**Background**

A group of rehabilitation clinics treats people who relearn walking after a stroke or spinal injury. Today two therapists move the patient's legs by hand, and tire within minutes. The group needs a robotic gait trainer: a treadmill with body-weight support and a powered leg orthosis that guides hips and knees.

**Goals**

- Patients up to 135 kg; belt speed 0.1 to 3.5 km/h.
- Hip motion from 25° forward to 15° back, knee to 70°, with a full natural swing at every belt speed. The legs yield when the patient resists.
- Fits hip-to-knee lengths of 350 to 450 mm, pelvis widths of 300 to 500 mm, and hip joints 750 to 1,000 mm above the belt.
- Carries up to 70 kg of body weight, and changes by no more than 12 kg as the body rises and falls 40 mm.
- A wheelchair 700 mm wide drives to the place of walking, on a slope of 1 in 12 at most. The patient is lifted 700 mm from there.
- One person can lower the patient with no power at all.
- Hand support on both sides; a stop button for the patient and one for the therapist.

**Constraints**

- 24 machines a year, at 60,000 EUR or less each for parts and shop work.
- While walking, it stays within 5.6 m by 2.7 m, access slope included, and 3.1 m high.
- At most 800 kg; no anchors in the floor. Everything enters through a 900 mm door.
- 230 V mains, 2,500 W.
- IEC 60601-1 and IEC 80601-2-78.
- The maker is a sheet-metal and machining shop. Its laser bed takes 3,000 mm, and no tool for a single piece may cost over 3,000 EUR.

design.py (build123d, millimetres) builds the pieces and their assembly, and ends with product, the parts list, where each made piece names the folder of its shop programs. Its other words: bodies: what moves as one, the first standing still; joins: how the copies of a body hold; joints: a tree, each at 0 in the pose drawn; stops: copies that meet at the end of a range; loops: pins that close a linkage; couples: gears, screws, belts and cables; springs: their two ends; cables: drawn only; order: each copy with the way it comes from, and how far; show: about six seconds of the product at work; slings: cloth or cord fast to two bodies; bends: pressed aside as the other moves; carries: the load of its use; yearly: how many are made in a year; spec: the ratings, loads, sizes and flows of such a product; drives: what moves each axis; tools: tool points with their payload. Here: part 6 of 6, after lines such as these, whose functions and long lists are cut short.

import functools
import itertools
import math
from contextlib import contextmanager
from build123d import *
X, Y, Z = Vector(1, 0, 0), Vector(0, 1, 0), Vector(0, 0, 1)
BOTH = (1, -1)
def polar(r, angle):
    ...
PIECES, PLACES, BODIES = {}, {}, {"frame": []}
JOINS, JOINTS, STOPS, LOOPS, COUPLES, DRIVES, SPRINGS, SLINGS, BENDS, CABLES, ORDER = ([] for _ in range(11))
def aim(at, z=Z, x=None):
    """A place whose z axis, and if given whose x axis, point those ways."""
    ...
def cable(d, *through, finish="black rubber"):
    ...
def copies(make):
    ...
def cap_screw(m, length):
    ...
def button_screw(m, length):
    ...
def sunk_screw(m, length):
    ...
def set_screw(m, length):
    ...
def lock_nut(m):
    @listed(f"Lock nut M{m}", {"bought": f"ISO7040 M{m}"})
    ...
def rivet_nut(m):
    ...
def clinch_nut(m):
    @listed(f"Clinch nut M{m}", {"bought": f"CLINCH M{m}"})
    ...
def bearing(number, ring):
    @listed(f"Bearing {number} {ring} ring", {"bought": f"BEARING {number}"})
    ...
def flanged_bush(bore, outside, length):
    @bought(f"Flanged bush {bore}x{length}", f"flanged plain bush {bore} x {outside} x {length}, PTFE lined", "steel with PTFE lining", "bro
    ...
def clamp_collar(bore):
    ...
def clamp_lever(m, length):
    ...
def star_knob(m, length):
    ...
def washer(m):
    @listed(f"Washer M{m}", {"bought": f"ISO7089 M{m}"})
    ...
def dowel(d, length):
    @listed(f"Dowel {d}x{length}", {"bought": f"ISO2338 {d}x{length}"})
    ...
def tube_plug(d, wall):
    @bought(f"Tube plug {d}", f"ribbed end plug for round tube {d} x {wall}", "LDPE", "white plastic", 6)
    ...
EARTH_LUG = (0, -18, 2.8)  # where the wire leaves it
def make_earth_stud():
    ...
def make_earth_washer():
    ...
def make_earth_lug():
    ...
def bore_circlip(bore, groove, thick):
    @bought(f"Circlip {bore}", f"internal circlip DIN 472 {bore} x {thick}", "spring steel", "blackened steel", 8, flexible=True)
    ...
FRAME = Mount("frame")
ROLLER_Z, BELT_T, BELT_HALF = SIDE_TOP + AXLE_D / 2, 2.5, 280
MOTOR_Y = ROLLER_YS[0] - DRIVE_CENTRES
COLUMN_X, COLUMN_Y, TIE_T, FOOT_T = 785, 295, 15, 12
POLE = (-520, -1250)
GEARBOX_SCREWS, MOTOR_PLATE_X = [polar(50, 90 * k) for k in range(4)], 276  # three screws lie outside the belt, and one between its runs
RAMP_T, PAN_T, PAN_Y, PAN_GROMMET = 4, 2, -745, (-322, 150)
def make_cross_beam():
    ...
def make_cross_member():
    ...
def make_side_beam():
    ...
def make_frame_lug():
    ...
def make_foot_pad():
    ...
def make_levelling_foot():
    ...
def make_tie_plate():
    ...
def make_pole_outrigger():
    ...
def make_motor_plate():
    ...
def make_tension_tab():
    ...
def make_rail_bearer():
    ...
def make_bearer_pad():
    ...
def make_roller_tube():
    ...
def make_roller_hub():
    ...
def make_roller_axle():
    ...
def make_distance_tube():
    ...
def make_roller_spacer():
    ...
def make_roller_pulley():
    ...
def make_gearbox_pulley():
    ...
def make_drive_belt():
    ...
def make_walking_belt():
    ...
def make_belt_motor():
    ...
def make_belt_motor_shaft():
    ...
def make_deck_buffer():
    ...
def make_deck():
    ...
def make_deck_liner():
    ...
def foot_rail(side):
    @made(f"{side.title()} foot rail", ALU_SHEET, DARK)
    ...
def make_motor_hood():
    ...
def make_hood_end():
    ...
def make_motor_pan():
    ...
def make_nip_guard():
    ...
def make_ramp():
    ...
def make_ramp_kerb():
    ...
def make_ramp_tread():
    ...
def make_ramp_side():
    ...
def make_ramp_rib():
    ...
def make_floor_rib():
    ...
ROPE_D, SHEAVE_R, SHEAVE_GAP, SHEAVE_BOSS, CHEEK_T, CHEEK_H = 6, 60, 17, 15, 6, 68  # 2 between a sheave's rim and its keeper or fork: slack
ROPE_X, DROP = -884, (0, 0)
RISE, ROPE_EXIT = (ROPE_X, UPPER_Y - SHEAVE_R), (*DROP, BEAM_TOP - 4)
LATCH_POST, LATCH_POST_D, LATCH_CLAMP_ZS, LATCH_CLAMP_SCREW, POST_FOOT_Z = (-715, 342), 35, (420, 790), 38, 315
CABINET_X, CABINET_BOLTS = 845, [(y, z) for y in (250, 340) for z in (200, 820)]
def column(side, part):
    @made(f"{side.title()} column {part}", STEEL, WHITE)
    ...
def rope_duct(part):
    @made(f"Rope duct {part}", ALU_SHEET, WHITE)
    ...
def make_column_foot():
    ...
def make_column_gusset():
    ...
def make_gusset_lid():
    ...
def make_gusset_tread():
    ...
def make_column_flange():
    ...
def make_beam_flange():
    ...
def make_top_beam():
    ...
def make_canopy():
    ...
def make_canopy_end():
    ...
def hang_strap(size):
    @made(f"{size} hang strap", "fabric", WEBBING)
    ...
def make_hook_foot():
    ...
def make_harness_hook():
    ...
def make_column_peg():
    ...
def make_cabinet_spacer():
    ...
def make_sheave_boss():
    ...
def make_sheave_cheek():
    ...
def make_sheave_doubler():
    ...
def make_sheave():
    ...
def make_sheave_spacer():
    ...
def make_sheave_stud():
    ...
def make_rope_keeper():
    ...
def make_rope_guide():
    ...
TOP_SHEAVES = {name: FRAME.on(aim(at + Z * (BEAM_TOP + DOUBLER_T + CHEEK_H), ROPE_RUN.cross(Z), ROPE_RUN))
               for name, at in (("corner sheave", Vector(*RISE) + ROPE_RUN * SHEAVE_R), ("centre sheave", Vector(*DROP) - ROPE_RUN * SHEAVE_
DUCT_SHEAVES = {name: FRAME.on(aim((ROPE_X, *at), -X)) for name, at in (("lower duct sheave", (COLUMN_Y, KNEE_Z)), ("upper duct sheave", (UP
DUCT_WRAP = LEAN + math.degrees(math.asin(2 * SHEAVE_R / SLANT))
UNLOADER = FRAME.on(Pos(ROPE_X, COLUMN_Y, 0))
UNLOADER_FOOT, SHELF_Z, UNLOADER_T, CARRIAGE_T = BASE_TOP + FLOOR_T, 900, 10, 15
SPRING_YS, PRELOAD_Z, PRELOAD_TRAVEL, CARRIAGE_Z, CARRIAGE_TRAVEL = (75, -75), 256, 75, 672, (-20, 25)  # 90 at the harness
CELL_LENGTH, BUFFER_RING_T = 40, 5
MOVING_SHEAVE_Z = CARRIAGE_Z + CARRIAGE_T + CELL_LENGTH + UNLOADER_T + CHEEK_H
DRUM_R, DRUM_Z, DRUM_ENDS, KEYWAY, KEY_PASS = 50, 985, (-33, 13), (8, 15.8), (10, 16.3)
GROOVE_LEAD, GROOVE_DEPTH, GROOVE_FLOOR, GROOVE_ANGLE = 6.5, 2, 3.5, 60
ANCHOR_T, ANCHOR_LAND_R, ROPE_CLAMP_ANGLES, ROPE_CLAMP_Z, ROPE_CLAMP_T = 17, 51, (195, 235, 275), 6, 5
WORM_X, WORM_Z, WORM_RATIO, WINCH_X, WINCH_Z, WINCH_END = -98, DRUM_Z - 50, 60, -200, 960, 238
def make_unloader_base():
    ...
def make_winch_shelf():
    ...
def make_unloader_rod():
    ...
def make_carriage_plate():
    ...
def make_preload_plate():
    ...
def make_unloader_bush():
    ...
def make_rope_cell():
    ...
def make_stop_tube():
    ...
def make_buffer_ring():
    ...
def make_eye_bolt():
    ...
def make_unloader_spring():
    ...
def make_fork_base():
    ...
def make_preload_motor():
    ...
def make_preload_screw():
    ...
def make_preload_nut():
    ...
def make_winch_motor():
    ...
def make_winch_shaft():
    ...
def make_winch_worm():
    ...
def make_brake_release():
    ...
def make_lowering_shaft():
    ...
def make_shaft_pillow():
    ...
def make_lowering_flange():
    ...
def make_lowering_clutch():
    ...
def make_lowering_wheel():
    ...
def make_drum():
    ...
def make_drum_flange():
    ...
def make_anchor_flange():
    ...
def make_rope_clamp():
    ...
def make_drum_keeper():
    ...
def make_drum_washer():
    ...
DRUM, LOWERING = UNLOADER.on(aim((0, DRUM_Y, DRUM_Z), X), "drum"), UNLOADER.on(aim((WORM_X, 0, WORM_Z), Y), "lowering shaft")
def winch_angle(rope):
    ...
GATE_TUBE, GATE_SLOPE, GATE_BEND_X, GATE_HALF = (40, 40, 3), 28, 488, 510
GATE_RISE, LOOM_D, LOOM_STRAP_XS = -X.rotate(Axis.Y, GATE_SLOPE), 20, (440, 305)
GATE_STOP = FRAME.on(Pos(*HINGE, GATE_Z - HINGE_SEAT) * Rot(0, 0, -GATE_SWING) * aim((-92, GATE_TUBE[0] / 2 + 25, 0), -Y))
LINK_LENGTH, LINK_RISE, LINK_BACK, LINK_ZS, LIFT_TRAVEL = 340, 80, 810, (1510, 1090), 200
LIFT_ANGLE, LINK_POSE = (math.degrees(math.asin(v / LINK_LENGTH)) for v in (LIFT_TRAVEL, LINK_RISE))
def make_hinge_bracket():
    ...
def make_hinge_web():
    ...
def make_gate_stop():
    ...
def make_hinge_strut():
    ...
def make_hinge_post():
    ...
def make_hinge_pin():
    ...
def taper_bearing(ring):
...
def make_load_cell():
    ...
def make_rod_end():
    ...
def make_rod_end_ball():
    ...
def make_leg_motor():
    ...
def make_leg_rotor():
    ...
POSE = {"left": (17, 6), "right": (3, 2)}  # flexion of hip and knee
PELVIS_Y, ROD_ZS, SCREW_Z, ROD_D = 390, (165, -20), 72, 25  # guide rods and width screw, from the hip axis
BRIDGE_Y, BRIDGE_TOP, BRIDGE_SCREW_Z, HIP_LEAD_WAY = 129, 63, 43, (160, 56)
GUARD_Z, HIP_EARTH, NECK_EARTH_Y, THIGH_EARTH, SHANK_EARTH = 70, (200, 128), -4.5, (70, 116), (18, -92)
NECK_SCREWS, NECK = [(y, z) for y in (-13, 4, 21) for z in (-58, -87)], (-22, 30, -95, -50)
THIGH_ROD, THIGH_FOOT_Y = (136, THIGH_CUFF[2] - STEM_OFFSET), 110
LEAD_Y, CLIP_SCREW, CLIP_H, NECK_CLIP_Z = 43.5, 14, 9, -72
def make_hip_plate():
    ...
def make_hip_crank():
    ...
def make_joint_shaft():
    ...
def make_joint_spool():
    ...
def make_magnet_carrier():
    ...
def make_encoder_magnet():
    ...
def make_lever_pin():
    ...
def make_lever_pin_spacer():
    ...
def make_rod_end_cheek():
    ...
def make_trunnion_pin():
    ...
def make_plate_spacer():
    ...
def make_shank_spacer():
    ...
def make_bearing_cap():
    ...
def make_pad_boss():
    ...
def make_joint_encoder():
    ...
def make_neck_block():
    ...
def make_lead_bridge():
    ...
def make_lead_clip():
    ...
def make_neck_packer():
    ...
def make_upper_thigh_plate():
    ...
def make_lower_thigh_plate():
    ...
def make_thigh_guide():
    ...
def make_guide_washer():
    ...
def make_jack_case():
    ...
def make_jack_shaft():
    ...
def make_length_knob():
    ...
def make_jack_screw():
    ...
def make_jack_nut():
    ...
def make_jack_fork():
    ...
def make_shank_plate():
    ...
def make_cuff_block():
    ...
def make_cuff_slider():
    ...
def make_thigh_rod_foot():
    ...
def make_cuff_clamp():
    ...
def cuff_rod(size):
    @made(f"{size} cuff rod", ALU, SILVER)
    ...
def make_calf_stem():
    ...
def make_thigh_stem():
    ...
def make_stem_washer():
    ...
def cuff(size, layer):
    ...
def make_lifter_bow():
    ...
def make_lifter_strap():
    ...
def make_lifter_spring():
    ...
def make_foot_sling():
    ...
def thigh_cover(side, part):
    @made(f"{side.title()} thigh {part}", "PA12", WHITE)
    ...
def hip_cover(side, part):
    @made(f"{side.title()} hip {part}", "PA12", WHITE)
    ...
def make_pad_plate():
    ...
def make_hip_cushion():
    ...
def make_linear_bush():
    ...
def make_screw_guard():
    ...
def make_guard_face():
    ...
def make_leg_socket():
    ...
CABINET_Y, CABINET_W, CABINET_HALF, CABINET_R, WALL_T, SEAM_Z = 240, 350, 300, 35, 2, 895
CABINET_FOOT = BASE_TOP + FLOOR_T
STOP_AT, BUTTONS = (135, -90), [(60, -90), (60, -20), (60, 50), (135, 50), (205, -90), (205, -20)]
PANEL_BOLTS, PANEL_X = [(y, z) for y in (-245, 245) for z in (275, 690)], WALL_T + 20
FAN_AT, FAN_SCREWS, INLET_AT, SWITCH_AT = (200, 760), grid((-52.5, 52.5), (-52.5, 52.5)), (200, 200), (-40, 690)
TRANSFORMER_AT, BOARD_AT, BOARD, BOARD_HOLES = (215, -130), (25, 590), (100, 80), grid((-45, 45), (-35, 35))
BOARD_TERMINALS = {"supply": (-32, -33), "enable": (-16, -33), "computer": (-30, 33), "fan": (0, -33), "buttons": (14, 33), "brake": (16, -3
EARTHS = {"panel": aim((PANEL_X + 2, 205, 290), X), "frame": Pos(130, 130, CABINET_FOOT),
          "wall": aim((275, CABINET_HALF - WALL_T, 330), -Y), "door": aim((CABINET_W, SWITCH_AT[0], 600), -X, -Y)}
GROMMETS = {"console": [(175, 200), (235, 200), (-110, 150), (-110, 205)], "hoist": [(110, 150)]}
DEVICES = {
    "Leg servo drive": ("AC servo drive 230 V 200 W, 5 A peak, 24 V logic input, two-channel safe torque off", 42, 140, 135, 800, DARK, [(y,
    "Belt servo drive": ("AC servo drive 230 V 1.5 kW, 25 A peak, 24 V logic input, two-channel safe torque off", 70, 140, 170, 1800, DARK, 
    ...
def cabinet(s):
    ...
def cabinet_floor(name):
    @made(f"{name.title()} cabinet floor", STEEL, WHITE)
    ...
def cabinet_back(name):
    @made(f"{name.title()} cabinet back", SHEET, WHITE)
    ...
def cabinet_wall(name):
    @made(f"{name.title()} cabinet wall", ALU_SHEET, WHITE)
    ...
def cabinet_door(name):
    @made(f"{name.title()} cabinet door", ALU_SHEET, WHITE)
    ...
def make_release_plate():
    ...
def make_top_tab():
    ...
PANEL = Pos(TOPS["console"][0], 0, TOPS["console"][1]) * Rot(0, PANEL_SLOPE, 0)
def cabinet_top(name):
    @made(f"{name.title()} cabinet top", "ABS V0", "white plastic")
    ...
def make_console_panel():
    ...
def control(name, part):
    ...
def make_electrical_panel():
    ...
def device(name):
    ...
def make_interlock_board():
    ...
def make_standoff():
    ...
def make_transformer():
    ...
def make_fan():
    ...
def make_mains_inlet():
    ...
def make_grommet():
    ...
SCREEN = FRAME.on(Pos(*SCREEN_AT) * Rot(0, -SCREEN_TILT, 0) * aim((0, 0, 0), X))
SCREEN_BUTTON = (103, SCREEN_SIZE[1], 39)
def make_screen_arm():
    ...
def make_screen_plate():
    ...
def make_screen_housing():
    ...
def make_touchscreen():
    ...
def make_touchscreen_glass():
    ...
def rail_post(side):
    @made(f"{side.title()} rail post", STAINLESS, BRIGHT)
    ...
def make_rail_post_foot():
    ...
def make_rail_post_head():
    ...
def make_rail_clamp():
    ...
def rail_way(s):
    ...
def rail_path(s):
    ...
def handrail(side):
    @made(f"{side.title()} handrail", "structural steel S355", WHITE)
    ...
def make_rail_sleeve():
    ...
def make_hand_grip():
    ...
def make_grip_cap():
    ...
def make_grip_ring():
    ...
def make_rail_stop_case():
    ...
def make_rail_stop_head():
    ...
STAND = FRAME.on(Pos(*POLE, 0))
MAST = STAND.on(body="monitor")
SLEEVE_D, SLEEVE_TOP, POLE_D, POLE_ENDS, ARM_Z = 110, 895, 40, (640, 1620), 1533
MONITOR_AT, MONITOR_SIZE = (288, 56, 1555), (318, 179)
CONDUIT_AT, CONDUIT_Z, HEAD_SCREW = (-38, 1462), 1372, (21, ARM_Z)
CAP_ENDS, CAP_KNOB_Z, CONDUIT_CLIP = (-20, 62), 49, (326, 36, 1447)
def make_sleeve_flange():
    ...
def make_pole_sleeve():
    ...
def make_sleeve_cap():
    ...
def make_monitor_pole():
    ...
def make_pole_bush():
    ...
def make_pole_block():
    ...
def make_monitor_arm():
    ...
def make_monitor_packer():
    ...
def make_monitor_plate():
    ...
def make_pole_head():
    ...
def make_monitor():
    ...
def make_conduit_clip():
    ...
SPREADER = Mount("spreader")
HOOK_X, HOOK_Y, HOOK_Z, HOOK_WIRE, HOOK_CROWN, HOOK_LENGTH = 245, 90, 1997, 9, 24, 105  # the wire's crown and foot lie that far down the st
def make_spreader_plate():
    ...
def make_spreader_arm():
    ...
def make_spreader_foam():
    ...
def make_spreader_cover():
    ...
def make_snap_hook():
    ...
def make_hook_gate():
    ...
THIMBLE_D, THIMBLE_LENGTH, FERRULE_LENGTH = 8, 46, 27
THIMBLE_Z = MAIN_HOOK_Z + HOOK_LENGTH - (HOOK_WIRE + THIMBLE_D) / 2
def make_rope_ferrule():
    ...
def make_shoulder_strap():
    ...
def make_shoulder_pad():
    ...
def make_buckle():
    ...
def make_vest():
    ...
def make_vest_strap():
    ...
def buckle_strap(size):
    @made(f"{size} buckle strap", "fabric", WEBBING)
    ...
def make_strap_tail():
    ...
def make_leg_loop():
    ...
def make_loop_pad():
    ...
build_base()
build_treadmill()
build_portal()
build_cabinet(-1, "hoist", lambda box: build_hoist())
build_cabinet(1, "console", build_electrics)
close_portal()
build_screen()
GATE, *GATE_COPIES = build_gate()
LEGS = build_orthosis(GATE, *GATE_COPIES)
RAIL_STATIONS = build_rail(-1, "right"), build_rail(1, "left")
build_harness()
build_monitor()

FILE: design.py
def reeve_rope():
    """Drum, moving sheave, both duct sheaves, both sheaves on the beam, spreader."""
    def over(mount, angles, turn):
        return [mount.via((*polar(SHEAVE_R, a), 0), (*polar(1, a + 90 * turn), 0)) for a in angles]

    moving = UNLOADER.on(aim((0, 0, MOVING_SHEAVE_Z), X), "unloader carriage")
    cable(ROPE_D, UNLOADER.via((0, -SHEAVE_R, DRUM_Z), -Z), *over(moving, (180, 225, 270, 315, 360), 1),
          *over(DUCT_SHEAVES["lower duct sheave"], (0, -DUCT_WRAP), -1), *over(DUCT_SHEAVES["upper duct sheave"], (180 - DUCT_WRAP, 180), 1),
          *over(TOP_SHEAVES["corner sheave"], (180, 135, 90), -1), *over(TOP_SHEAVES["centre sheave"], (90, 45, 0), -1),
          FRAME.via(ROPE_EXIT, -Z), SPREADER.via((*DROP, THIMBLE_Z + THIMBLE_LENGTH + FERRULE_LENGTH - 10), -Z), finish="bright steel")
    turns = range(ROPE_CLAMP_ANGLES[0] - 15, 5 * 360 + 1, 45)  # from the clamps to where the rope leaves the drum
    cable(ROPE_D, *[DRUM.via((*polar(DRUM_R, -a), DRUM_ENDS[0] + GROOVE_LEAD * a / 360), (*polar(DRUM_R, -a - 90), GROOVE_LEAD / math.tau)) for a in turns], finish="bright steel")


GATE_RELAY, SECOND_CONTACTOR, SECOND_BREAKER = ("Safety relay", 1), ("Contactor", 1), ("Circuit breaker", 1)


def plug_places(name, k):
    """The ways of a device's two plugs, one after the other, in the console's coordinates."""
    _, wide, high, deep, *_, places = DEVICES[name]
    across = max(2, (wide - 8) // 12)
    return iter([Vector(PANEL_X + 2 + deep, places[k][0] + 12 * (n - (across - 1) / 2), places[k][1] + s * high * row)
                 for row in (0.4, 0.2, 0.3) for n in range(across) for s in (-1, 1)])


def wire_console():
    """The leads inside the console; gives a function that leads a cable from a device out through a grommet."""
    box, lanes = cabinet(1), itertools.cycle(range(236, 300, 8))
    plugs = {(name, k): plug_places(name, k) for name, entry in DEVICES.items() for k in range(len(entry[-1]))}
    plugs["Board", 0] = iter([Vector(PANEL_X + 22, BOARD_AT[0] + y, BOARD_AT[1] + z) for y, z in BOARD_TERMINALS.values()])
    plugs["Main switch", 0] = iter([Vector(CABINET_W - 42, SWITCH_AT[0] + y, SWITCH_AT[1] + z) for y, z in ((8, 0), (0, 12), (-8, 0))])

    def plug(end):
        return next(plugs[(end, 0) if isinstance(end, str) else end])

    def lead(d, start, *rest):
        first, lane = plug(start), next(lanes) if start != "Main switch" else 255
        return box.run(3 * d, first, (lane, first.Y, first.Z), (lane, *tuple(rest[0])[1:]), *rest)

    servos, small = [("Leg servo drive", k) for k in range(4)] + ["Belt servo drive"], [("DC motor drive", k) for k in range(2)]
    hoist = [("Contactor", k) for k in (2, 3)]
    power = [*itertools.pairwise(["Main switch", "Circuit breaker", "Mains filter"]),
             *itertools.pairwise([SECOND_BREAKER, "Terminal strip", "Contactor", SECOND_CONTACTOR, "Belt servo drive"]),
             (SECOND_CONTACTOR, "Fuse block"), *[("Fuse block", end) for end in servos[:4]],
             *itertools.pairwise(["Terminal strip", "Fuse block", "Power supply", "Terminal strip", *hoist]), *[(hoist[1], end) for end in small],
             *itertools.pairwise(["Power supply", "Battery isolator", "Backup battery"])]
    signals = [*[("Terminal strip", end) for end in ("Computer", "Safety relay", "Board", "Insulation monitor")], ("Safety relay", "Board"), ("Computer", "Board"),
               ("Main switch", "Battery isolator"), ("Insulation monitor", GATE_RELAY), ("Insulation monitor", "Computer"), *[("Safety relay", end) for end in hoist],
               ("Safety relay", small[0]), small, ("Safety relay", GATE_RELAY), (GATE_RELAY, "Contactor"), (GATE_RELAY, SECOND_CONTACTOR),
               *itertools.pairwise([GATE_RELAY, *servos[::-1]]),  # safe torque off
               *itertools.pairwise(["Terminal strip", *servos]),  # logic supply
               *itertools.pairwise(["Computer", *servos]), *itertools.pairwise(["Computer", *small])]
    for d, pairs in ((6, power), (4, signals)):
        for start, end in pairs:
            cable(d, *lead(d, start, plug(end)), finish="grey plastic")
    inlet, coil = Vector(INLET_AT[0], CABINET_HALF - 25, INLET_AT[1]), Vector(*TRANSFORMER_AT, CABINET_FOOT + 95)
    cable(6, *lead(6, "Main switch", inlet - Y * 60 - X * 8, inlet - X * 8))
    for name, place in EARTHS.items():
        lug, before = ((place * Pos(*EARTH_LUG) * Pos(0, -far, far / 5)).position for far in (0, 50))
        wire = box.run(12, inlet + X * 8, (inlet.X + 8, lug.Y, inlet.Z), (lug.X, lug.Y, inlet.Z), lug) if name == "panel" else lead(4, "Terminal strip", before, lug)
        cable(4, *wire, finish="green plastic")
    for end, y in (("Mains filter", 30), (SECOND_BREAKER, -30)):
        cable(6, *lead(6, end, coil + Vector(-40, y, 50), coil + Vector(-40, y, 0)))
    cable(3, *lead(3, "Board", (FAN_AT[0], CABINET_HALF - 15, FAN_AT[1] - 100), (FAN_AT[0], CABINET_HALF - 15, FAN_AT[1] - 60)))
    blocks = [[(PANEL * Pos(*at, z)).position for z in (-75, -46.5)] for at in [STOP_AT, *BUTTONS]]
    cable(4, *lead(4, "Safety relay", blocks[0][0] - Z * 60, *blocks[0]))
    cable(4, *lead(4, "Board", blocks[1][0] - Z * 100, *blocks[1]))
    for a, b in zip(blocks[1:], blocks[2:]):
        cable(4, *box.run(12, *[p + Y * 8 for p in a[::-1]], *[p - Y * 8 for p in b]))

    def out(d, start, grommet, y=0, z=0):
        at = Vector(0, *GROMMETS["console"][grommet]) + Vector(0, y, z)
        return lead(d, start, (85 - z, at.Y, 310 + z), at + X * (85 - z), at - X * 6)
    return out


def rail_bight(s):
    """The corners of the bight that lets a stop button's lead follow its rail."""
    return [(s * x, y, z) for x, y, z in ((770, -5, 760), (765, -55, 760), (760, -55, 640), (750, -115, 640), (745, -115, 720))]


def along_rail(s):
    """The lead's way under the rail to its stop button."""
    station, rail = RAIL_STATIONS[s > 0]
    root, corner, _ = (Vector(*at) - Z * 22 for at in rail_path(s))
    clip = corner + (root - corner) * 0.6
    return [*rail.run(21, clip - Z * 70, clip, corner, corner + rail_way(s) * 100), station.via((0, -22, -47), Z)]


def wire_base(out):
    """Leads that leave the console low down and run under the deck."""
    def under(d, start, grommet, y, z, *rest):
        at = Vector(CABINET_X - 12, CABINET_Y + GROMMETS["console"][grommet][0] + y, GROMMETS["console"][grommet][1] + z)
        x, low = 496 - z, 72 + z - 28 * (grommet - 2)
        return out(d, start, grommet, y, z) + FRAME.run(3 * d, at, (x, at.Y, at.Z), (x, at.Y, low), (rest[0][0], at.Y, low), *rest)

    def across(d, start, y, z, x, *rest):
        y0, z0 = CABINET_Y - GROMMETS["hoist"][0][0] + y, GROMMETS["hoist"][0][1] + z
        return under(d, start, 2, y, z, (z - 496, y0, z0), (x, y0, z0), *rest)

    winch = Vector(*UNLOADER.point(WINCH_X - 38, WINCH_END - 110, WINCH_Z))
    brake, preload = winch + Vector(-3, 80, 0), Vector(*UNLOADER.point(-155, 6, UNLOADER_FOOT + UNLOADER_T + 31))
    cell = UNLOADER.on(Pos(0, 0, CARRIAGE_Z + CARRIAGE_T + CELL_LENGTH / 2), "unloader carriage")
    cable(7, *across(7, ("DC motor drive", 0), -5, -5, -1150, (-1150, winch.Y, 145), (-1150, winch.Y, winch.Z), winch))
    cable(4, *across(4, "Board", -5, 5, -1135, (-1135, brake.Y, 155), (-1135, brake.Y, brake.Z), brake))
    cable(6, *across(6, ("DC motor drive", 1), 5, -5, -1115, (-1115, preload.Y, preload.Z), preload))
    cable(3, *across(3, "Computer", 5, 5, -1105, (-1105, COLUMN_Y, 400), (-1105, COLUMN_Y, 560)), cell.via((-120, 0, 60), X), cell.via((-17, 0, 0), X))
    rear, (x, z) = MOTOR_PLATE_X - 325, PAN_GROMMET
    cable(10, *under(10, "Belt servo drive", 3, -6, 4, (x, 105, 112), (x, PAN_Y + 150, 112), (x, PAN_Y + 60, z), (x, MOTOR_Y + 110, z), (x, MOTOR_Y, ROLLER_Z), (rear, MOTOR_Y, ROLLER_Z)))
    cable(8, *under(8, "Computer", 3, -6, -6, (x - 18, 105, 112), (x - 18, PAN_Y + 150, 112), (x - 18, PAN_Y + 60, 65), (x - 18, MOTOR_Y + 110, 65), (POLE[0], MOTOR_Y + 110, 65), (*POLE, 65), (*POLE, 150)),
          *[STAND.via((*polar(38, 90 * k), 220 + 25 * k), (*polar(60, 90 * k + 90), 25)) for k in range(13)],  # three loose coils follow the pole
          *MAST.run(24, (0, 0, POLE_ENDS[0] - 20), (0, 0, CONDUIT_Z), (0, -24, CONDUIT_Z)))
    cable(20, MAST.via((0, -10, CONDUIT_Z), -Y), MAST.via((-14, -46, CONDUIT_Z + 45), Z), MAST.via((30, *CONDUIT_AT), X), MAST.via((60, *CONDUIT_AT), X),
          *[MAST.via(Vector(*CONDUIT_CLIP) + X * x, X) for x in (-18, 18)], MAST.via((405, 45, 1490), Z), MAST.via((400, MONITOR_AT[1] - 2, 1570), Y + Z * 2))  # conduit
    cable(6, *out(6, "Computer", 2, 0, 12), *FRAME.run(18, (CABINET_X - 12, 130, 162), (795, 130, 162), (800, 90, 260), (822, 5, 650), (830, -5, 950), (836, -5, 1030), (843, 45, 1045), (840, 170, 1110)),
          SCREEN.via((0, 0, -25), Z), SCREEN.via((0, 0, 3), Z))
    cable(3, *SCREEN.run(9, Vector(*SCREEN_BUTTON) - Y * 45, Vector(*SCREEN_BUTTON) - Y * 75, (80, SCREEN_BUTTON[1] - 75, SCREEN_BUTTON[2])))
    cable(7, *under(7, "Safety relay", 3, 6, -6, (-495, 136, 135), (-745, 90, 135), *rail_bight(-1)), *along_rail(-1))
    cable(4, *under(4, GATE_RELAY, 3, 6, 4, (-495, 385, 48), (-495, 385, 150), (LATCH_POST[0], 385, 150), (LATCH_POST[0], 385, POST_FOOT_Z - 9), (*LATCH_POST, POST_FOOT_Z - 9), (*LATCH_POST, LATCH_POST_TOP + 20)))


HIP_LANE, MEANDER_Z, MEANDER_R, MEANDER_TURN = 50, -106, 19, 40
# The knee's leads are continuous-flex PUR cables. They cross the hip inside the cover, between the spool's flanges and 27 off the axis, with 202 free
# from clip to clip: they bend to no less than 45 over the whole range. The meander below moves only when the thigh's length is set.
HIP_BIGHT = [((26, -7), 78), ((56, 47), 38)]  # points, and the angles at which the leads rise there


def wire_leg(s, leg, loom):
    hip, thigh, knee, shank = leg["hip"], leg["thigh"], leg["knee"], leg["shank"]
    cable(LOOM_D, *loom, hip.via((-s * 58, PELVIS_Y - 51, -20), Z), hip.via((-s * 58, PELVIS_Y - 51, GUARD_Z - 56), Z))

    def start(d, z, *rest):
        return hip.run(3 * d, (-s * HIP_LANE, PELVIS_Y - 72, z), *[(-s * HIP_LANE, *at) if len(at) == 2 else at for at in rest])

    def over_hip(d, z, lane):
        """Along the hip plate, in through its cable way, and from the clip on the bridge to the clip on the neck."""
        x, y, low = s * lane, HIP_LEAD_WAY[0] + lane, HIP_LEAD_WAY[1]
        return [*start(d, z, (y, z), (y, low), (-s * 24, y, low)), *[hip.via((x, BRIDGE_Y + k * 5, BRIDGE_TOP + 3.5), -Y) for k in BOTH],
                *[hip.via((x, *at), (0, *polar(-1, rise))) for at, rise in HIP_BIGHT[::-1]], *[thigh.via((x, NECK[1] + 2.5, NECK_CLIP_Z + k * 6), -Z) for k in BOTH]]

    def down(d, z, lane, *rest):
        """Over the hip, down the thigh and through the clip on the lower thigh."""
        return over_hip(d, z, lane) + meander(s * lane) + knee.run(3 * d, (s * lane, LEAD_Y, THIGH_ROD[1] + 6), (s * lane, LEAD_Y, rest[0][2]), *rest)

    def meander(lane):
        """Three bights that lie flat behind the plates: they open and close with the thigh's length, and have 47 to give as drawn."""
        spot, way = Vector(0, LEAD_Y, MEANDER_Z), -Z
        points = [thigh.via(spot + X * lane, way)]
        for turn in (1, 1, -1, -1, -1, -1, 1, 1, 1, 1, -1, -1):
            centre = spot + Y.cross(way) * turn * MEANDER_R
            spot, way = centre + (spot - centre).rotate(Axis.Y, turn * MEANDER_TURN), way.rotate(Axis.Y, turn * MEANDER_TURN)
            points.append(thigh.via(spot + way.cross(Y) * lane, way))
        return points

    upper, lower = leg["hip drive"], leg["knee drive"]
    motor, lugs = (0, ACT_CENTRES, ACT_DEEP - SHELF - 80), leg["earths"]
    cable(6, *start(6, 121, (70, 121), (70, 158), (-s * 25, 70, 158)), upper["case"].via(motor, Z))
    cable(3, *start(3, 114, (55, 114), (45, 140), (-s * 15, 45, 140)), upper["cell"].via((0, 17, 0), -Y))
    cable(4, *start(4, 108, (100, 108), (100, 50), (s * 55, 100, 50), (s * 55, 60, 0), (s * 55, 22.5, 0)))
    cable(6, *down(6, 94, 1, (s, 22, 74)), lower["case"].via(motor, Z))
    cable(4, *down(4, 88, 6.5, (s * 52, LEAD_Y, 82), (s * 52, LEAD_Y, 20), (s * 55, 21, 8)))
    cable(3, *down(3, 99, -4, (-s * 10, -10, 85)), lower["cell"].via((0, 17, 0), -Y))
    bonds = [[hip.via((-s * 43, PELVIS_Y - 72, 124), -Y), hip.via((-s * 43, 260, HIP_EARTH[1]), -Y)],
             [*over_hip(3, 103, -7.3), thigh.via((-s * 24, 22, NECK[2] - 5), -Y), thigh.via((-s * 27, 4.5, NECK[2] - 3), -Y)],
             [lugs[1].via(EARTH_LUG, -Y), thigh.via((-s * 27, 4.5, NECK[2] - 3), Y), thigh.via((-s * 16, 32, NECK[2] - 2), Y + X * s), *meander(-s * 7.3),
              *[knee.via((-s * 7.3, LEAD_Y, THIGH_ROD[1] + k * 6), -Z) for k in BOTH], knee.via((-s * 26, 58, 78), Y - X * s)],
             [lugs[2].via(EARTH_LUG, -Y), knee.via((-s * 43, 50, 50), (0, -1, -2)), knee.via((-s * 53, 30, 8), (0, -2, -1)), shank.via((-s * 53, 0, -18), -Z)]]
    for way, lug in zip(bonds, lugs):  # earth: from the socket to the hip plate and to the neck, and on to the lower thigh and the shank
        cable(3, *way, lug.via(EARTH_LUG, Y), finish="green plastic")


def wire_all():
    out = wire_console()
    wire_base(out)
    looms = [out(LOOM_D, ("Leg servo drive", 2 * k), k) + [FRAME.via((700, 425 + 50 * k, 200), -X), FRAME.via((625 - 10 * k, 455 + 30 * k, 290), Z), FRAME.via((668 - 6 * k, 465 + 25 * k, 470), (-1, 1, 4))] for k in range(2)]
    wire_leg(1, LEGS["left"], looms[0] + [GATE.via((480, 615, 700), (-6, 4, 7)), GATE.via((380, 660, 840), (-5, 0, 8)), GATE.via((318, 620, 960), (-3, -6, 7))])
    wire_leg(-1, LEGS["right"], looms[1] + [GATE.via((545, 580, 670), (-6, 4, 8))] + [GATE.via(under_gate(x, (GATE_TUBE[0] + LOOM_D) / 2), GATE_RISE) for x in (LOOM_STRAP_XS[0] + 20, 170)] + [GATE.via((-80, 590, 900), -X)])
    cable(7, *out(7, "Safety relay", 2, 0, -12), *FRAME.run(21, (CABINET_X - 12, 130, 138), (805, 130, 138), (745, 90, 130), *rail_bight(1)), *along_rail(1))


reeve_rope()
wire_all()

if __name__ == "__main__":
    assembly = Compound(children=[
        *copies(make_cross_beam),  # Cross beam
        *copies(make_foot_pad),  # Foot pad
        *copies(make_tie_plate),  # Tie plate
        *copies(cabinet_floor("console")),  # Console cabinet floor
        *copies(cabinet_floor("hoist")),  # Hoist cabinet floor
        *copies(make_floor_rib),  # Floor rib
        *copies(rivet_nut(8)),  # Rivet nut M8
        *copies(make_cross_member),  # Cross member
        *copies(make_side_beam),  # Side beam
        *copies(make_frame_lug),  # Frame lug
        *copies(make_tension_tab),  # Tension tab
        *copies(make_rail_bearer),  # Rail bearer
        *copies(make_bearer_pad),  # Bearer pad
        *copies(make_motor_pan),  # Motor pan
        *copies(make_motor_plate),  # Motor plate
        *copies(make_pole_outrigger),  # Pole outrigger
        *copies(rivet_nut(6)),  # Rivet nut M6
        *copies(make_grommet),  # Grommet
        *copies(button_screw(8, 30)),  # Button screw M8x30
        *copies(make_levelling_foot),  # Levelling foot
        *copies(make_roller_tube),  # Roller tube
        *copies(make_roller_hub),  # Roller hub
        *copies(make_distance_tube),  # Distance tube
        *copies(bearing(6205, "inner")),  # Bearing 6205 inner ring
        *copies(bearing(6205, "outer")),  # Bearing 6205 outer ring
        *copies(make_roller_pulley),  # Roller pulley
        *copies(cap_screw(6, 20)),  # Cap screw M6x20
        *copies(make_roller_axle),  # Roller axle
        *copies(make_roller_spacer),  # Roller spacer
        *copies(clamp_collar(25)),  # Clamp collar 25
        *copies(cap_screw(6, 14)),  # Cap screw M6x14
        *copies(cap_screw(10, 35)),  # Cap screw M10x35
        *copies(cap_screw(10, 55)),  # Cap screw M10x55
        *copies(make_belt_motor),  # Belt motor
        *copies(make_belt_motor_shaft),  # Belt motor shaft
        *copies(make_gearbox_pulley),  # Gearbox pulley
        *copies(set_screw(6, 10)),  # Set screw M6x10
        *copies(make_drive_belt),  # Drive belt
        *copies(washer(8)),  # Washer M8
        *copies(cap_screw(8, 25)),  # Cap screw M8x25
        *copies(make_deck_buffer),  # Deck buffer
        *copies(make_deck),  # Deck
        *copies(make_deck_liner),  # Deck liner
        *copies(make_walking_belt),  # Walking belt
        *copies(foot_rail("left")),  # Left foot rail
        *copies(foot_rail("right")),  # Right foot rail
        *copies(button_screw(8, 40)),  # Button screw M8x40
        *copies(make_motor_hood),  # Motor hood
        *copies(make_hood_end),  # Hood end
        *copies(make_ramp),  # Ramp
        *copies(make_ramp_rib),  # Ramp rib
        *copies(make_ramp_side),  # Ramp side
        *copies(make_ramp_kerb),  # Ramp kerb
        *copies(make_ramp_tread),  # Ramp tread
        *copies(make_nip_guard),  # Nip guard
        *copies(button_screw(6, 20)),  # Button screw M6x20
        *copies(lock_nut(6)),  # Lock nut M6
        *copies(make_column_foot),  # Column foot
        *copies(column("console", "lower")),  # Console column lower
        *copies(column("console", "middle")),  # Console column middle
        *copies(column("console", "upper")),  # Console column upper
        *copies(make_column_flange),  # Column flange
        *copies(make_column_gusset),  # Column gusset
        *copies(make_cabinet_spacer),  # Cabinet spacer
        *copies(make_hinge_bracket),  # Hinge bracket
        *copies(make_hinge_web),  # Hinge web
        *copies(make_gate_stop),  # Gate stop
        *copies(make_hinge_strut),  # Hinge strut
        *copies(make_screen_arm),  # Screen arm
        *copies(make_screen_plate),  # Screen plate
        *copies(make_gusset_lid),  # Gusset lid
        *copies(make_gusset_tread),  # Gusset tread
        *copies(cap_screw(12, 25)),  # Cap screw M12x25
        *copies(column("hoist", "lower")),  # Hoist column lower
        *copies(column("hoist", "middle")),  # Hoist column middle
        *copies(column("hoist", "upper")),  # Hoist column upper
        *copies(make_post_foot),  # Post foot
        *copies(make_column_peg),  # Column peg
        *copies(make_sheave_boss),  # Sheave boss
        *copies(make_top_beam),  # Top beam
        *copies(make_beam_flange),  # Beam flange
        *copies(make_sheave_doubler),  # Sheave doubler
        *copies(make_sheave_cheek),  # Sheave cheek
        *copies(make_rope_guide),  # Rope guide
        *copies(make_sheave),  # Sheave
        *copies(bearing(6204, "inner")),  # Bearing 6204 inner ring
        *copies(bearing(6204, "outer")),  # Bearing 6204 outer ring
        *copies(bore_circlip(47, 49.5, 1.75)),  # Circlip 47
        *copies(make_sheave_spacer),  # Sheave spacer
        *copies(make_rope_keeper),  # Rope keeper
        *copies(cap_screw(12, 75)),  # Cap screw M12x75
        *copies(lock_nut(12)),  # Lock nut M12
        *copies(cabinet_back("hoist")),  # Hoist cabinet back
        *copies(clinch_nut(4)),  # Clinch nut M4
        *copies(button_screw(8, 20)),  # Button screw M8x20
        *copies(make_unloader_base),  # Unloader base
        *copies(make_preload_plate),  # Preload plate
        *copies(make_unloader_bush),  # Unloader bush
        *copies(cap_screw(5, 16)),  # Cap screw M5x16
        *copies(make_eye_bolt),  # Eye bolt M8
        *copies(make_preload_motor),  # Preload motor
        *copies(make_preload_screw),  # Preload screw
        *copies(make_preload_nut),  # Preload nut
        *copies(clamp_collar(20)),  # Clamp collar 20
        *copies(make_unloader_rod),  # Unloader rod
        *copies(sunk_screw(10, 20)),  # Countersunk screw M10x20
        *copies(make_buffer_ring),  # Buffer ring
        *copies(make_carriage_plate),  # Carriage plate
        *copies(make_rope_cell),  # Rope load cell
        *copies(make_pin_washer),  # Pin washer
        *copies(button_screw(10, 30)),  # Button screw M10x30
        *copies(make_fork_base),  # Fork base
        *copies(make_stop_tube),  # Stop tube
        *copies(make_unloader_spring),  # Unloader spring
        *copies(make_winch_shelf),  # Winch shelf
        *copies(make_winch_motor),  # Winch motor
        *copies(make_winch_shaft),  # Winch shaft
        *copies(make_winch_worm),  # Winch worm
        *copies(make_brake_release),  # Brake release
        *copies(make_drum),  # Drum
        *copies(make_drum_flange),  # Drum flange
        *copies(sunk_screw(6, 20)),  # Countersunk screw M6x20
        *copies(make_anchor_flange),  # Anchor flange
        *copies(make_rope_clamp),  # Rope clamp
        *copies(make_drum_washer),  # Drum washer
        *copies(cap_screw(10, 20)),  # Cap screw M10x20
        *copies(make_drum_keeper),  # Drum keeper
        *copies(cap_screw(5, 25)),  # Cap screw M5x25
        *copies(make_shaft_pillow),  # Shaft pillow
        *copies(make_lowering_shaft),  # Lowering shaft
        *copies(lock_nut(5)),  # Lock nut M5
        *copies(lock_nut(8)),  # Lock nut M8
        *copies(cabinet_wall("hoist")),  # Hoist cabinet wall
        *copies(make_top_tab),  # Top tab
        *copies(button_screw(4, 8)),  # Button screw M4x8
        *copies(make_lowering_clutch),  # Lowering clutch
        *copies(set_screw(4, 8)),  # Set screw M4x8
        *copies(make_release_plate),  # Release plate
        *copies(make_lowering_flange),  # Lowering wheel flange
        *copies(make_lowering_wheel),  # Lowering wheel
        *copies(button_screw(5, 10)),  # Button screw M5x10
        *copies(cabinet_top("hoist")),  # Hoist cabinet top
        *copies(cabinet_door("hoist")),  # Hoist cabinet door
        *copies(cabinet_back("console")),  # Console cabinet back
        *copies(make_earth_stud),  # Earth stud
        *copies(make_earth_washer),  # Earth lock washer
        *copies(make_earth_lug),  # Earth lug
        *copies(make_electrical_panel),  # Electrical panel
        *copies(clinch_nut(3)),  # Clinch nut M3
        *copies(device("Leg servo drive")),  # Leg servo drive
        *copies(device("Belt servo drive")),  # Belt servo drive
        *copies(device("DC motor drive")),  # DC motor drive
        *copies(device("Power supply")),  # Power supply
        *copies(device("Computer")),  # Computer
        *copies(device("Safety relay")),  # Safety relay
        *copies(device("Contactor")),  # Contactor
        *copies(device("Circuit breaker")),  # Circuit breaker
        *copies(device("Fuse block")),  # Fuse block
        *copies(device("Insulation monitor")),  # Insulation monitor
        *copies(device("Battery isolator")),  # Battery isolator
        *copies(device("Mains filter")),  # Mains filter
        *copies(device("Terminal strip")),  # Terminal strip
        *copies(device("Backup battery")),  # Backup battery
        *copies(make_standoff),  # Standoff M3
        *copies(make_interlock_board),  # Interlock board
        *copies(button_screw(3, 8)),  # Button screw M3x8
        *copies(make_transformer),  # Transformer
        *copies(cap_screw(8, 110)),  # Cap screw M8x110
        *copies(cabinet_wall("console")),  # Console cabinet wall
        *copies(make_fan),  # Fan
        *copies(button_screw(4, 12)),  # Button screw M4x12
        *copies(make_mains_inlet),  # Mains inlet
        *copies(cabinet_top("console")),  # Console cabinet top
        *copies(make_console_panel),  # Console panel
        *copies(control("Stop button", "head")),  # Stop button
        *copies(control("Stop button", "contacts")),  # Stop button contacts
        *copies(control("Push button", "head")),  # Push button
        *copies(control("Push button", "contacts")),  # Push button contacts
        *copies(cabinet_door("console")),  # Console cabinet door
        *copies(control("Main switch", "head")),  # Main switch
        *copies(control("Main switch", "contacts")),  # Main switch contacts
        *copies(make_sheave_stud),  # Sheave stud
        *copies(make_canopy),  # Canopy
        *copies(make_canopy_end),  # Canopy end
        *copies(hang_strap("Short")),  # Short hang strap
        *copies(hang_strap("Long")),  # Long hang strap
        *copies(make_buckle),  # Buckle
        *copies(rope_duct("lower")),  # Rope duct lower
        *copies(rope_duct("middle")),  # Rope duct middle
        *copies(rope_duct("upper")),  # Rope duct upper
        *copies(make_hook_foot),  # Hook foot
        *copies(make_harness_hook),  # Harness hook
        *copies(button_screw(6, 12)),  # Button screw M6x12
        *copies(make_screen_housing),  # Screen housing
        *copies(control("Screen button", "head")),  # Screen button
        *copies(make_touchscreen),  # Touchscreen
        *copies(make_touchscreen_glass),  # Touchscreen glass
        *copies(cap_screw(4, 14)),  # Cap screw M4x14
        *copies(make_post_clamp),  # Post clamp
        *copies(make_latch_post),  # Latch post
        *copies(set_screw(8, 10)),  # Set screw M8x10
        *copies(clamp_collar(35)),  # Clamp collar 35
        *copies(clamp_lever(6, 16)),  # Clamping lever M6x16
        *copies(make_latch_block),  # Latch block
        *copies(make_gate_switch),  # Gate switch
        *copies(make_hinge_post),  # Hinge post
        *copies(clamp_collar(40)),  # Clamp collar 40
        *copies(tube_plug(40, 6)),  # Tube plug 40
        *copies(make_gate_post),  # Gate post
        *copies(make_spring_lug),  # Spring lug
        *copies(make_gate_cheek),  # Gate cheek
        *copies(make_gate_tie),  # Gate tie
        *copies(make_stop_bar),  # Stop bar
        *copies(make_gate_tube),  # Gate tube
        *copies(make_gate_stub),  # Gate stub
        *copies(make_wing_cap),  # Wing cap
        *copies(make_hinge_wing),  # Hinge wing
        *copies(make_hinge_knuckle),  # Hinge knuckle
        *copies(make_knuckle_cap),  # Knuckle cap
        *copies(make_hinge_plate),  # Hinge plate
        *copies(make_loom_strap),  # Loom strap
        *copies(make_gate_upright),  # Gate upright
        *copies(make_gate_web),  # Gate web
        *copies(make_latch_arm),  # Latch arm
        *copies(make_latch_stile),  # Latch stile
        *copies(make_latch_tongue),  # Latch tongue
        *copies(make_hinge_boss),  # Hinge boss
        *copies(taper_bearing("inner")),  # Taper bearing inner ring
        *copies(taper_bearing("outer")),  # Taper bearing outer ring
        *copies(make_knuckle_cover),  # Knuckle cover
        *copies(make_hinge_pin),  # Hinge pin
        *copies(make_gate_buffer),  # Gate buffer
        *copies(make_plunger_body),  # Plunger body
        *copies(make_plunger_pin),  # Plunger pin
        *copies(make_link),  # Link
        *copies(make_link_boss),  # Link boss
        *copies(make_clamp_boss),  # Clamp boss
        *copies(make_friction_washer),  # Friction washer
        *copies(make_gas_rod),  # Gas spring rod

        *copies(make_gas_tube),  # Gas spring tube
        *copies(lock_nut(10)),  # Lock nut M10
        *copies(flanged_bush(16, 18, 17)),  # Flanged bush 16x17
        *copies(make_link_shim),  # Link shim
        *copies(make_link_pin),  # Link pin
        *copies(make_pelvis_cheek),  # Pelvis cheek
        *copies(make_back_guide),  # Back guide
        *copies(make_pelvis_block),  # Pelvis block
        *copies(make_back_bar),  # Back bar
        *copies(make_back_board),  # Back board
        *copies(make_back_rod),  # Back rod
        *copies(make_back_cushion),  # Back cushion
        *copies(make_pelvis_strap),  # Pelvis strap
        *copies(make_stem_washer),  # Stem washer
        *copies(star_knob(8, 40)),  # Star knob M8x40
        *copies(make_width_rod),  # Width rod
        *copies(make_width_screw),  # Width screw
        *copies(width_nut("right")),  # Width nut right hand
        *copies(width_nut("left")),  # Width nut left hand
        *copies(make_hip_crank),  # Hip crank
        *copies(make_joint_shaft),  # Joint shaft
        *copies(make_joint_spool),  # Joint spool
        *copies(make_lever_pin),  # Lever pin
        *copies(make_lever_pin_spacer),  # Lever pin spacer
        *copies(make_rod_end_cheek),  # Rod end cheek
        *copies(make_actuator_housing),  # Actuator housing
        *copies(flanged_bush(10, 12, 9)),  # Flanged bush 10x9
        *copies(thrust_bearing("inner")),  # Bearing 7905 inner ring
        *copies(thrust_bearing("outer")),  # Bearing 7905 outer ring
        *copies(make_nut_spindle),  # Nut spindle
        *copies(make_spindle_key),  # Key 6x4x14
        *copies(make_spindle_pulley),  # Spindle pulley
        *copies(make_spindle_nut),  # Spindle lock nut
        *copies(make_ball_nut),  # Ball nut
        *copies(make_ball_screw),  # Ball screw
        *copies(make_leg_motor),  # Leg motor
        *copies(make_leg_rotor),  # Leg motor rotor
        *copies(make_motor_nut_bar),  # Motor nut bar
        *copies(cap_screw(4, 20)),  # Cap screw M4x20
        *copies(make_motor_pulley),  # Motor pulley
        *copies(make_actuator_belt),  # Actuator belt
        *copies(make_belt_cap),  # Belt cap
        *copies(make_load_cell),  # Load cell
        *copies(make_rod_end),  # Rod end
        *copies(make_rod_end_ball),  # Rod end ball
        *copies(make_neck_block),  # Neck block
        *copies(make_magnet_carrier),  # Magnet carrier
        *copies(make_encoder_magnet),  # Encoder magnet
        *copies(bearing(6004, "inner")),  # Bearing 6004 inner ring
        *copies(bearing(6004, "outer")),  # Bearing 6004 outer ring
        *copies(make_hip_plate),  # Hip plate
        *copies(make_trunnion_pin),  # Trunnion pin
        *copies(make_plate_spacer),  # Plate spacer
        *copies(dowel(10, 16)),  # Dowel 10x16
        *copies(make_pad_boss),  # Pad boss
        *copies(make_bearing_cap),  # Bearing cap
        *copies(make_joint_encoder),  # Joint encoder
        *copies(make_lead_bridge),  # Lead bridge
        *copies(make_lead_clip),  # Lead clip
        *copies(button_screw(4, 16)),  # Button screw M4x16
        *copies(make_screw_guard),  # Screw guard
        *copies(make_guard_face),  # Guard face
        *copies(make_leg_socket),  # Leg socket
        *copies(make_linear_bush),  # Linear bush
        *copies(button_screw(5, 8)),  # Button screw M5x8
        *copies(make_neck_packer),  # Neck packer
        *copies(make_upper_thigh_plate),  # Upper thigh plate
        *copies(button_screw(6, 45)),  # Button screw M6x45
        *copies(make_shank_plate),  # Shank plate
        *copies(make_cuff_block),  # Cuff block
        *copies(make_shank_spacer),  # Shank spacer
        *copies(make_lower_thigh_plate),  # Lower thigh plate
        *copies(make_thigh_rod_foot),  # Thigh rod foot
        *copies(make_thigh_guide),  # Thigh guide
        *copies(make_guide_washer),  # Guide washer
        *copies(sunk_screw(6, 30)),  # Countersunk screw M6x30
        *copies(sunk_screw(6, 40)),  # Countersunk screw M6x40
        *copies(make_jack_fork),  # Jack fork
        *copies(make_jack_nut),  # Length jack nut
        *copies(make_jack_case),  # Length jack case
        *copies(make_jack_shaft),  # Length jack shaft
        *copies(make_jack_screw),  # Length jack screw
        *copies(cap_screw(4, 30)),  # Cap screw M4x30
        *copies(sunk_screw(5, 30)),  # Countersunk screw M5x30
        *copies(make_cuff_slider),  # Cuff slider
        *copies(make_lifter_bow),  # Lifter bow
        *copies(thigh_cover("left", "shell")),  # Left thigh shell
        *copies(hip_cover("left", "shell")),  # Left hip shell
        *copies(thigh_cover("left", "lid")),  # Left thigh lid
        *copies(hip_cover("left", "lid")),  # Left hip lid
        *copies(make_length_knob),  # Length knob
        *copies(make_pad_plate),  # Pad plate
        *copies(make_hip_cushion),  # Hip cushion
        *copies(cuff_rod("Thigh")),  # Thigh cuff rod
        *copies(make_cuff_clamp),  # Cuff clamp
        *copies(star_knob(6, 20)),  # Star knob M6x20
        *copies(cuff("Thigh", "shell")),  # Thigh cuff shell
        *copies(cuff("Thigh", "liner")),  # Thigh cuff liner
        *copies(cuff("Thigh", "strap")),  # Thigh cuff strap
        *copies(make_thigh_stem),  # Thigh cuff stem
        *copies(star_knob(8, 16)),  # Star knob M8x16
        *copies(cuff_rod("Calf")),  # Calf cuff rod
        *copies(make_calf_stem),  # Calf cuff stem
        *copies(cuff("Calf", "shell")),  # Calf cuff shell
        *copies(cuff("Calf", "liner")),  # Calf cuff liner
        *copies(cuff("Calf", "strap")),  # Calf cuff strap
        *copies(make_lifter_spring),  # Lifter spring
        *copies(make_lifter_strap),  # Lifter strap
        *copies(make_foot_sling),  # Foot sling
        *copies(make_end_plate),  # End plate
        *copies(flanged_bush(12, 14, 15)),  # Flanged bush 12x15
        *copies(thigh_cover("right", "shell")),  # Right thigh shell
        *copies(hip_cover("right", "shell")),  # Right hip shell
        *copies(thigh_cover("right", "lid")),  # Right thigh lid
        *copies(hip_cover("right", "lid")),  # Right hip lid
        *copies(make_handwheel),  # Handwheel
        *copies(clamp_lever(8, 25)),  # Clamping lever M8x25
        *copies(rail_post("right")),  # Right rail post
        *copies(make_rail_post_foot),  # Rail post foot
        *copies(make_rail_clamp),  # Rail clamp
        *copies(clamp_lever(8, 50)),  # Clamping lever M8x50
        *copies(make_rail_post_head),  # Rail post head
        *copies(handrail("right")),  # Right handrail
        *copies(make_rail_sleeve),  # Rail sleeve
        *copies(tube_plug(35, 3)),  # Tube plug 35
        *copies(cap_screw(8, 55)),  # Cap screw M8x55
        *copies(make_rail_stop_case),  # Rail stop case
        *copies(make_rail_stop_head),  # Rail stop head
        *copies(make_hand_grip),  # Hand grip
        *copies(make_grip_cap),  # Grip cap
        *copies(make_grip_ring),  # Grip ring
        *copies(rail_post("left")),  # Left rail post
        *copies(handrail("left")),  # Left handrail
        *copies(make_spreader_plate),  # Spreader plate
        *copies(make_spreader_arm),  # Spreader arm
        *copies(make_spreader_foam),  # Spreader foam
        *copies(make_spreader_cover),  # Spreader cover
        *copies(make_snap_hook),  # Snap hook
        *copies(make_shoulder_strap),  # Shoulder strap
        *copies(make_hook_gate),  # Snap hook gate
        *copies(make_shoulder_pad),  # Shoulder pad
        *copies(make_vest),  # Vest
        *copies(make_leg_loop),  # Leg loop
        *copies(make_loop_pad),  # Loop pad
        *copies(buckle_strap("Long")),  # Long buckle strap
        *copies(make_vest_strap),  # Vest strap
        *copies(buckle_strap("Short")),  # Short buckle strap
        *copies(make_strap_tail),  # Strap tail
        *copies(make_rope_ferrule),  # Rope ferrule
        *copies(make_sleeve_flange),  # Sleeve flange
        *copies(make_pole_sleeve),  # Pole sleeve
        *copies(make_monitor_pole),  # Monitor pole
        *copies(make_sleeve_cap),  # Sleeve cap
        *copies(make_pole_bush),  # Pole bush
        *copies(make_pole_block),  # Pole block
        *copies(make_monitor_arm),  # Monitor arm
        *copies(make_pole_head),  # Pole head
        *copies(make_monitor),  # Monitor
        *copies(make_monitor_plate),  # Monitor plate
        *copies(make_monitor_packer),  # Monitor packer
        *copies(make_conduit_clip),  # Conduit clip
    ])

# one stride: flexion of hip and knee at each quarter, the right leg half a stride behind the left
STRIDE = [(22, 4), (4, 12), (-13, 14), (12, 58)]


def pace(k):
    move = {"treadmill": 330 * (k + 1), "lift": 2.5 * (k % 2) - LINK_POSE, "unloader": -7 * (k % 2)}
    for side, phase in (("left", k + 1), ("right", k + 3)):
        move |= {f"{side} {joint}": angle - drawn for joint, angle, drawn in zip(("hip", "knee"), STRIDE[phase % 4], POSE[side])}
    return {"move": move, "seconds": 0.6, "steady": True}


product = {
    "name": "Robotic gait rehabilitation trainer",
    "yearly": 24,
    "pieces": {name: PIECES[name] for name in PLACES},

    "bodies": BODIES, "joins": JOINS, "joints": JOINTS, "stops": STOPS, "loops": LOOPS, "couples": COUPLES, "springs": SPRINGS, "slings": SLINGS, "bends": BENDS, "drives": DRIVES,
    # All screws and eye bolts of the legs, the gate, the hoist, the spreader and the treadmill go in with medium thread locker.
    "tools": [*[{"on": leg["lowest cuff"], "at": leg["cuff point"], "payload_kg": 8.5} for leg in LEGS.values()],  # shank and foot of a patient of 135 kg
              {"on": "Spreader plate-1", "at": [0, 0, HOOK_Z], "payload_kg": 135}],
    # 230 V 10 A: inlet, main switch, 2-pole C10 breaker, filter, 2500 VA isolating transformer, a second such breaker, terminals. The earth goes to the panel's stud, from its
    #   terminals to studs in frame, wall and door, through the looms to a screw on each hip, thigh, lower thigh and shank, and with each motor's lead to its case.
    #   Through two contactors in series: the belt servo drive (25 A peak) and, each behind its own pair of T 3.15 A fuses, four leg servo drives (5 A peak each).
    #   The insulation monitor watches this circuit: a first fault to earth drops the second safety relay and shows on the touchscreen.
    # 24 V 25 A: power supply (T 5 A), with the battery behind it for lowering the patient. The key's third pole holds the battery's isolator shut: with the key off
    #   all is dead, and in a mains failure the battery runs down to 21 V only. Through two hoist contactors in series: two DC drives. Directly: computer, both safety relays, interlock board,
    #   the logic of the five servo drives and the amplifiers in the five load cells. The computer has one command line to the servo drives and one to the DC drives.
    # Hip and knee motors with their encoders: leg servo drives, one loom a leg, leg socket, 6 mm hybrid leads.
    # Joint encoders (SSI) and leg load cells (4-20 mA): computer, screened pairs in the same looms, 4 and 3 mm leads. Belt motor and encoder: belt servo drive, 10 mm hybrid lead.
    # Winch and preload motors, encoders and limit switches: DC drives, 7 and 6 mm leads. Rope load cell: computer.
    # Winch brake, fan and the desk's buttons: interlock board. Touchscreen and monitor: computer.
    # All three stop buttons: first safety relay, whose two channels each drop one hoist contactor, and which resets only when both mirror contacts have closed.
    #   It also disables the DC drives, drops the board's relay, so that the brake falls in, and drops the second relay.
    # Gate switch: second safety relay, whose two channels go to the safe torque off of all five servo drives and each drop one contactor; it resets only
    #   when both mirror contacts have closed. With the gate open legs and belt are dead, and the hoist still lifts the patient. Without any power he is lowered by the wheel.
    # Each loom fans out in the console to its two drives, the computer and the earth terminals; it is drawn to the hip's drive only
    "cables": CABLES,
    "order": ORDER,
    "show": [{"move": {"winch": winch_angle(LINK_RISE), "lift": -LINK_POSE, "preload": 16}, "seconds": 2.2}, *[pace(k) for k in range(8)]],
    "carries": [{"on": ["Deck-1"], "newtons": 1350}, {"on": ["Spreader plate-1"], "newtons": 1350}, {"on": ["Hand grip-1", "Hand grip-2"], "newtons": 1000}],
    "spec": {"grams": 600000, "volts": 230, "watts": 2500},
}
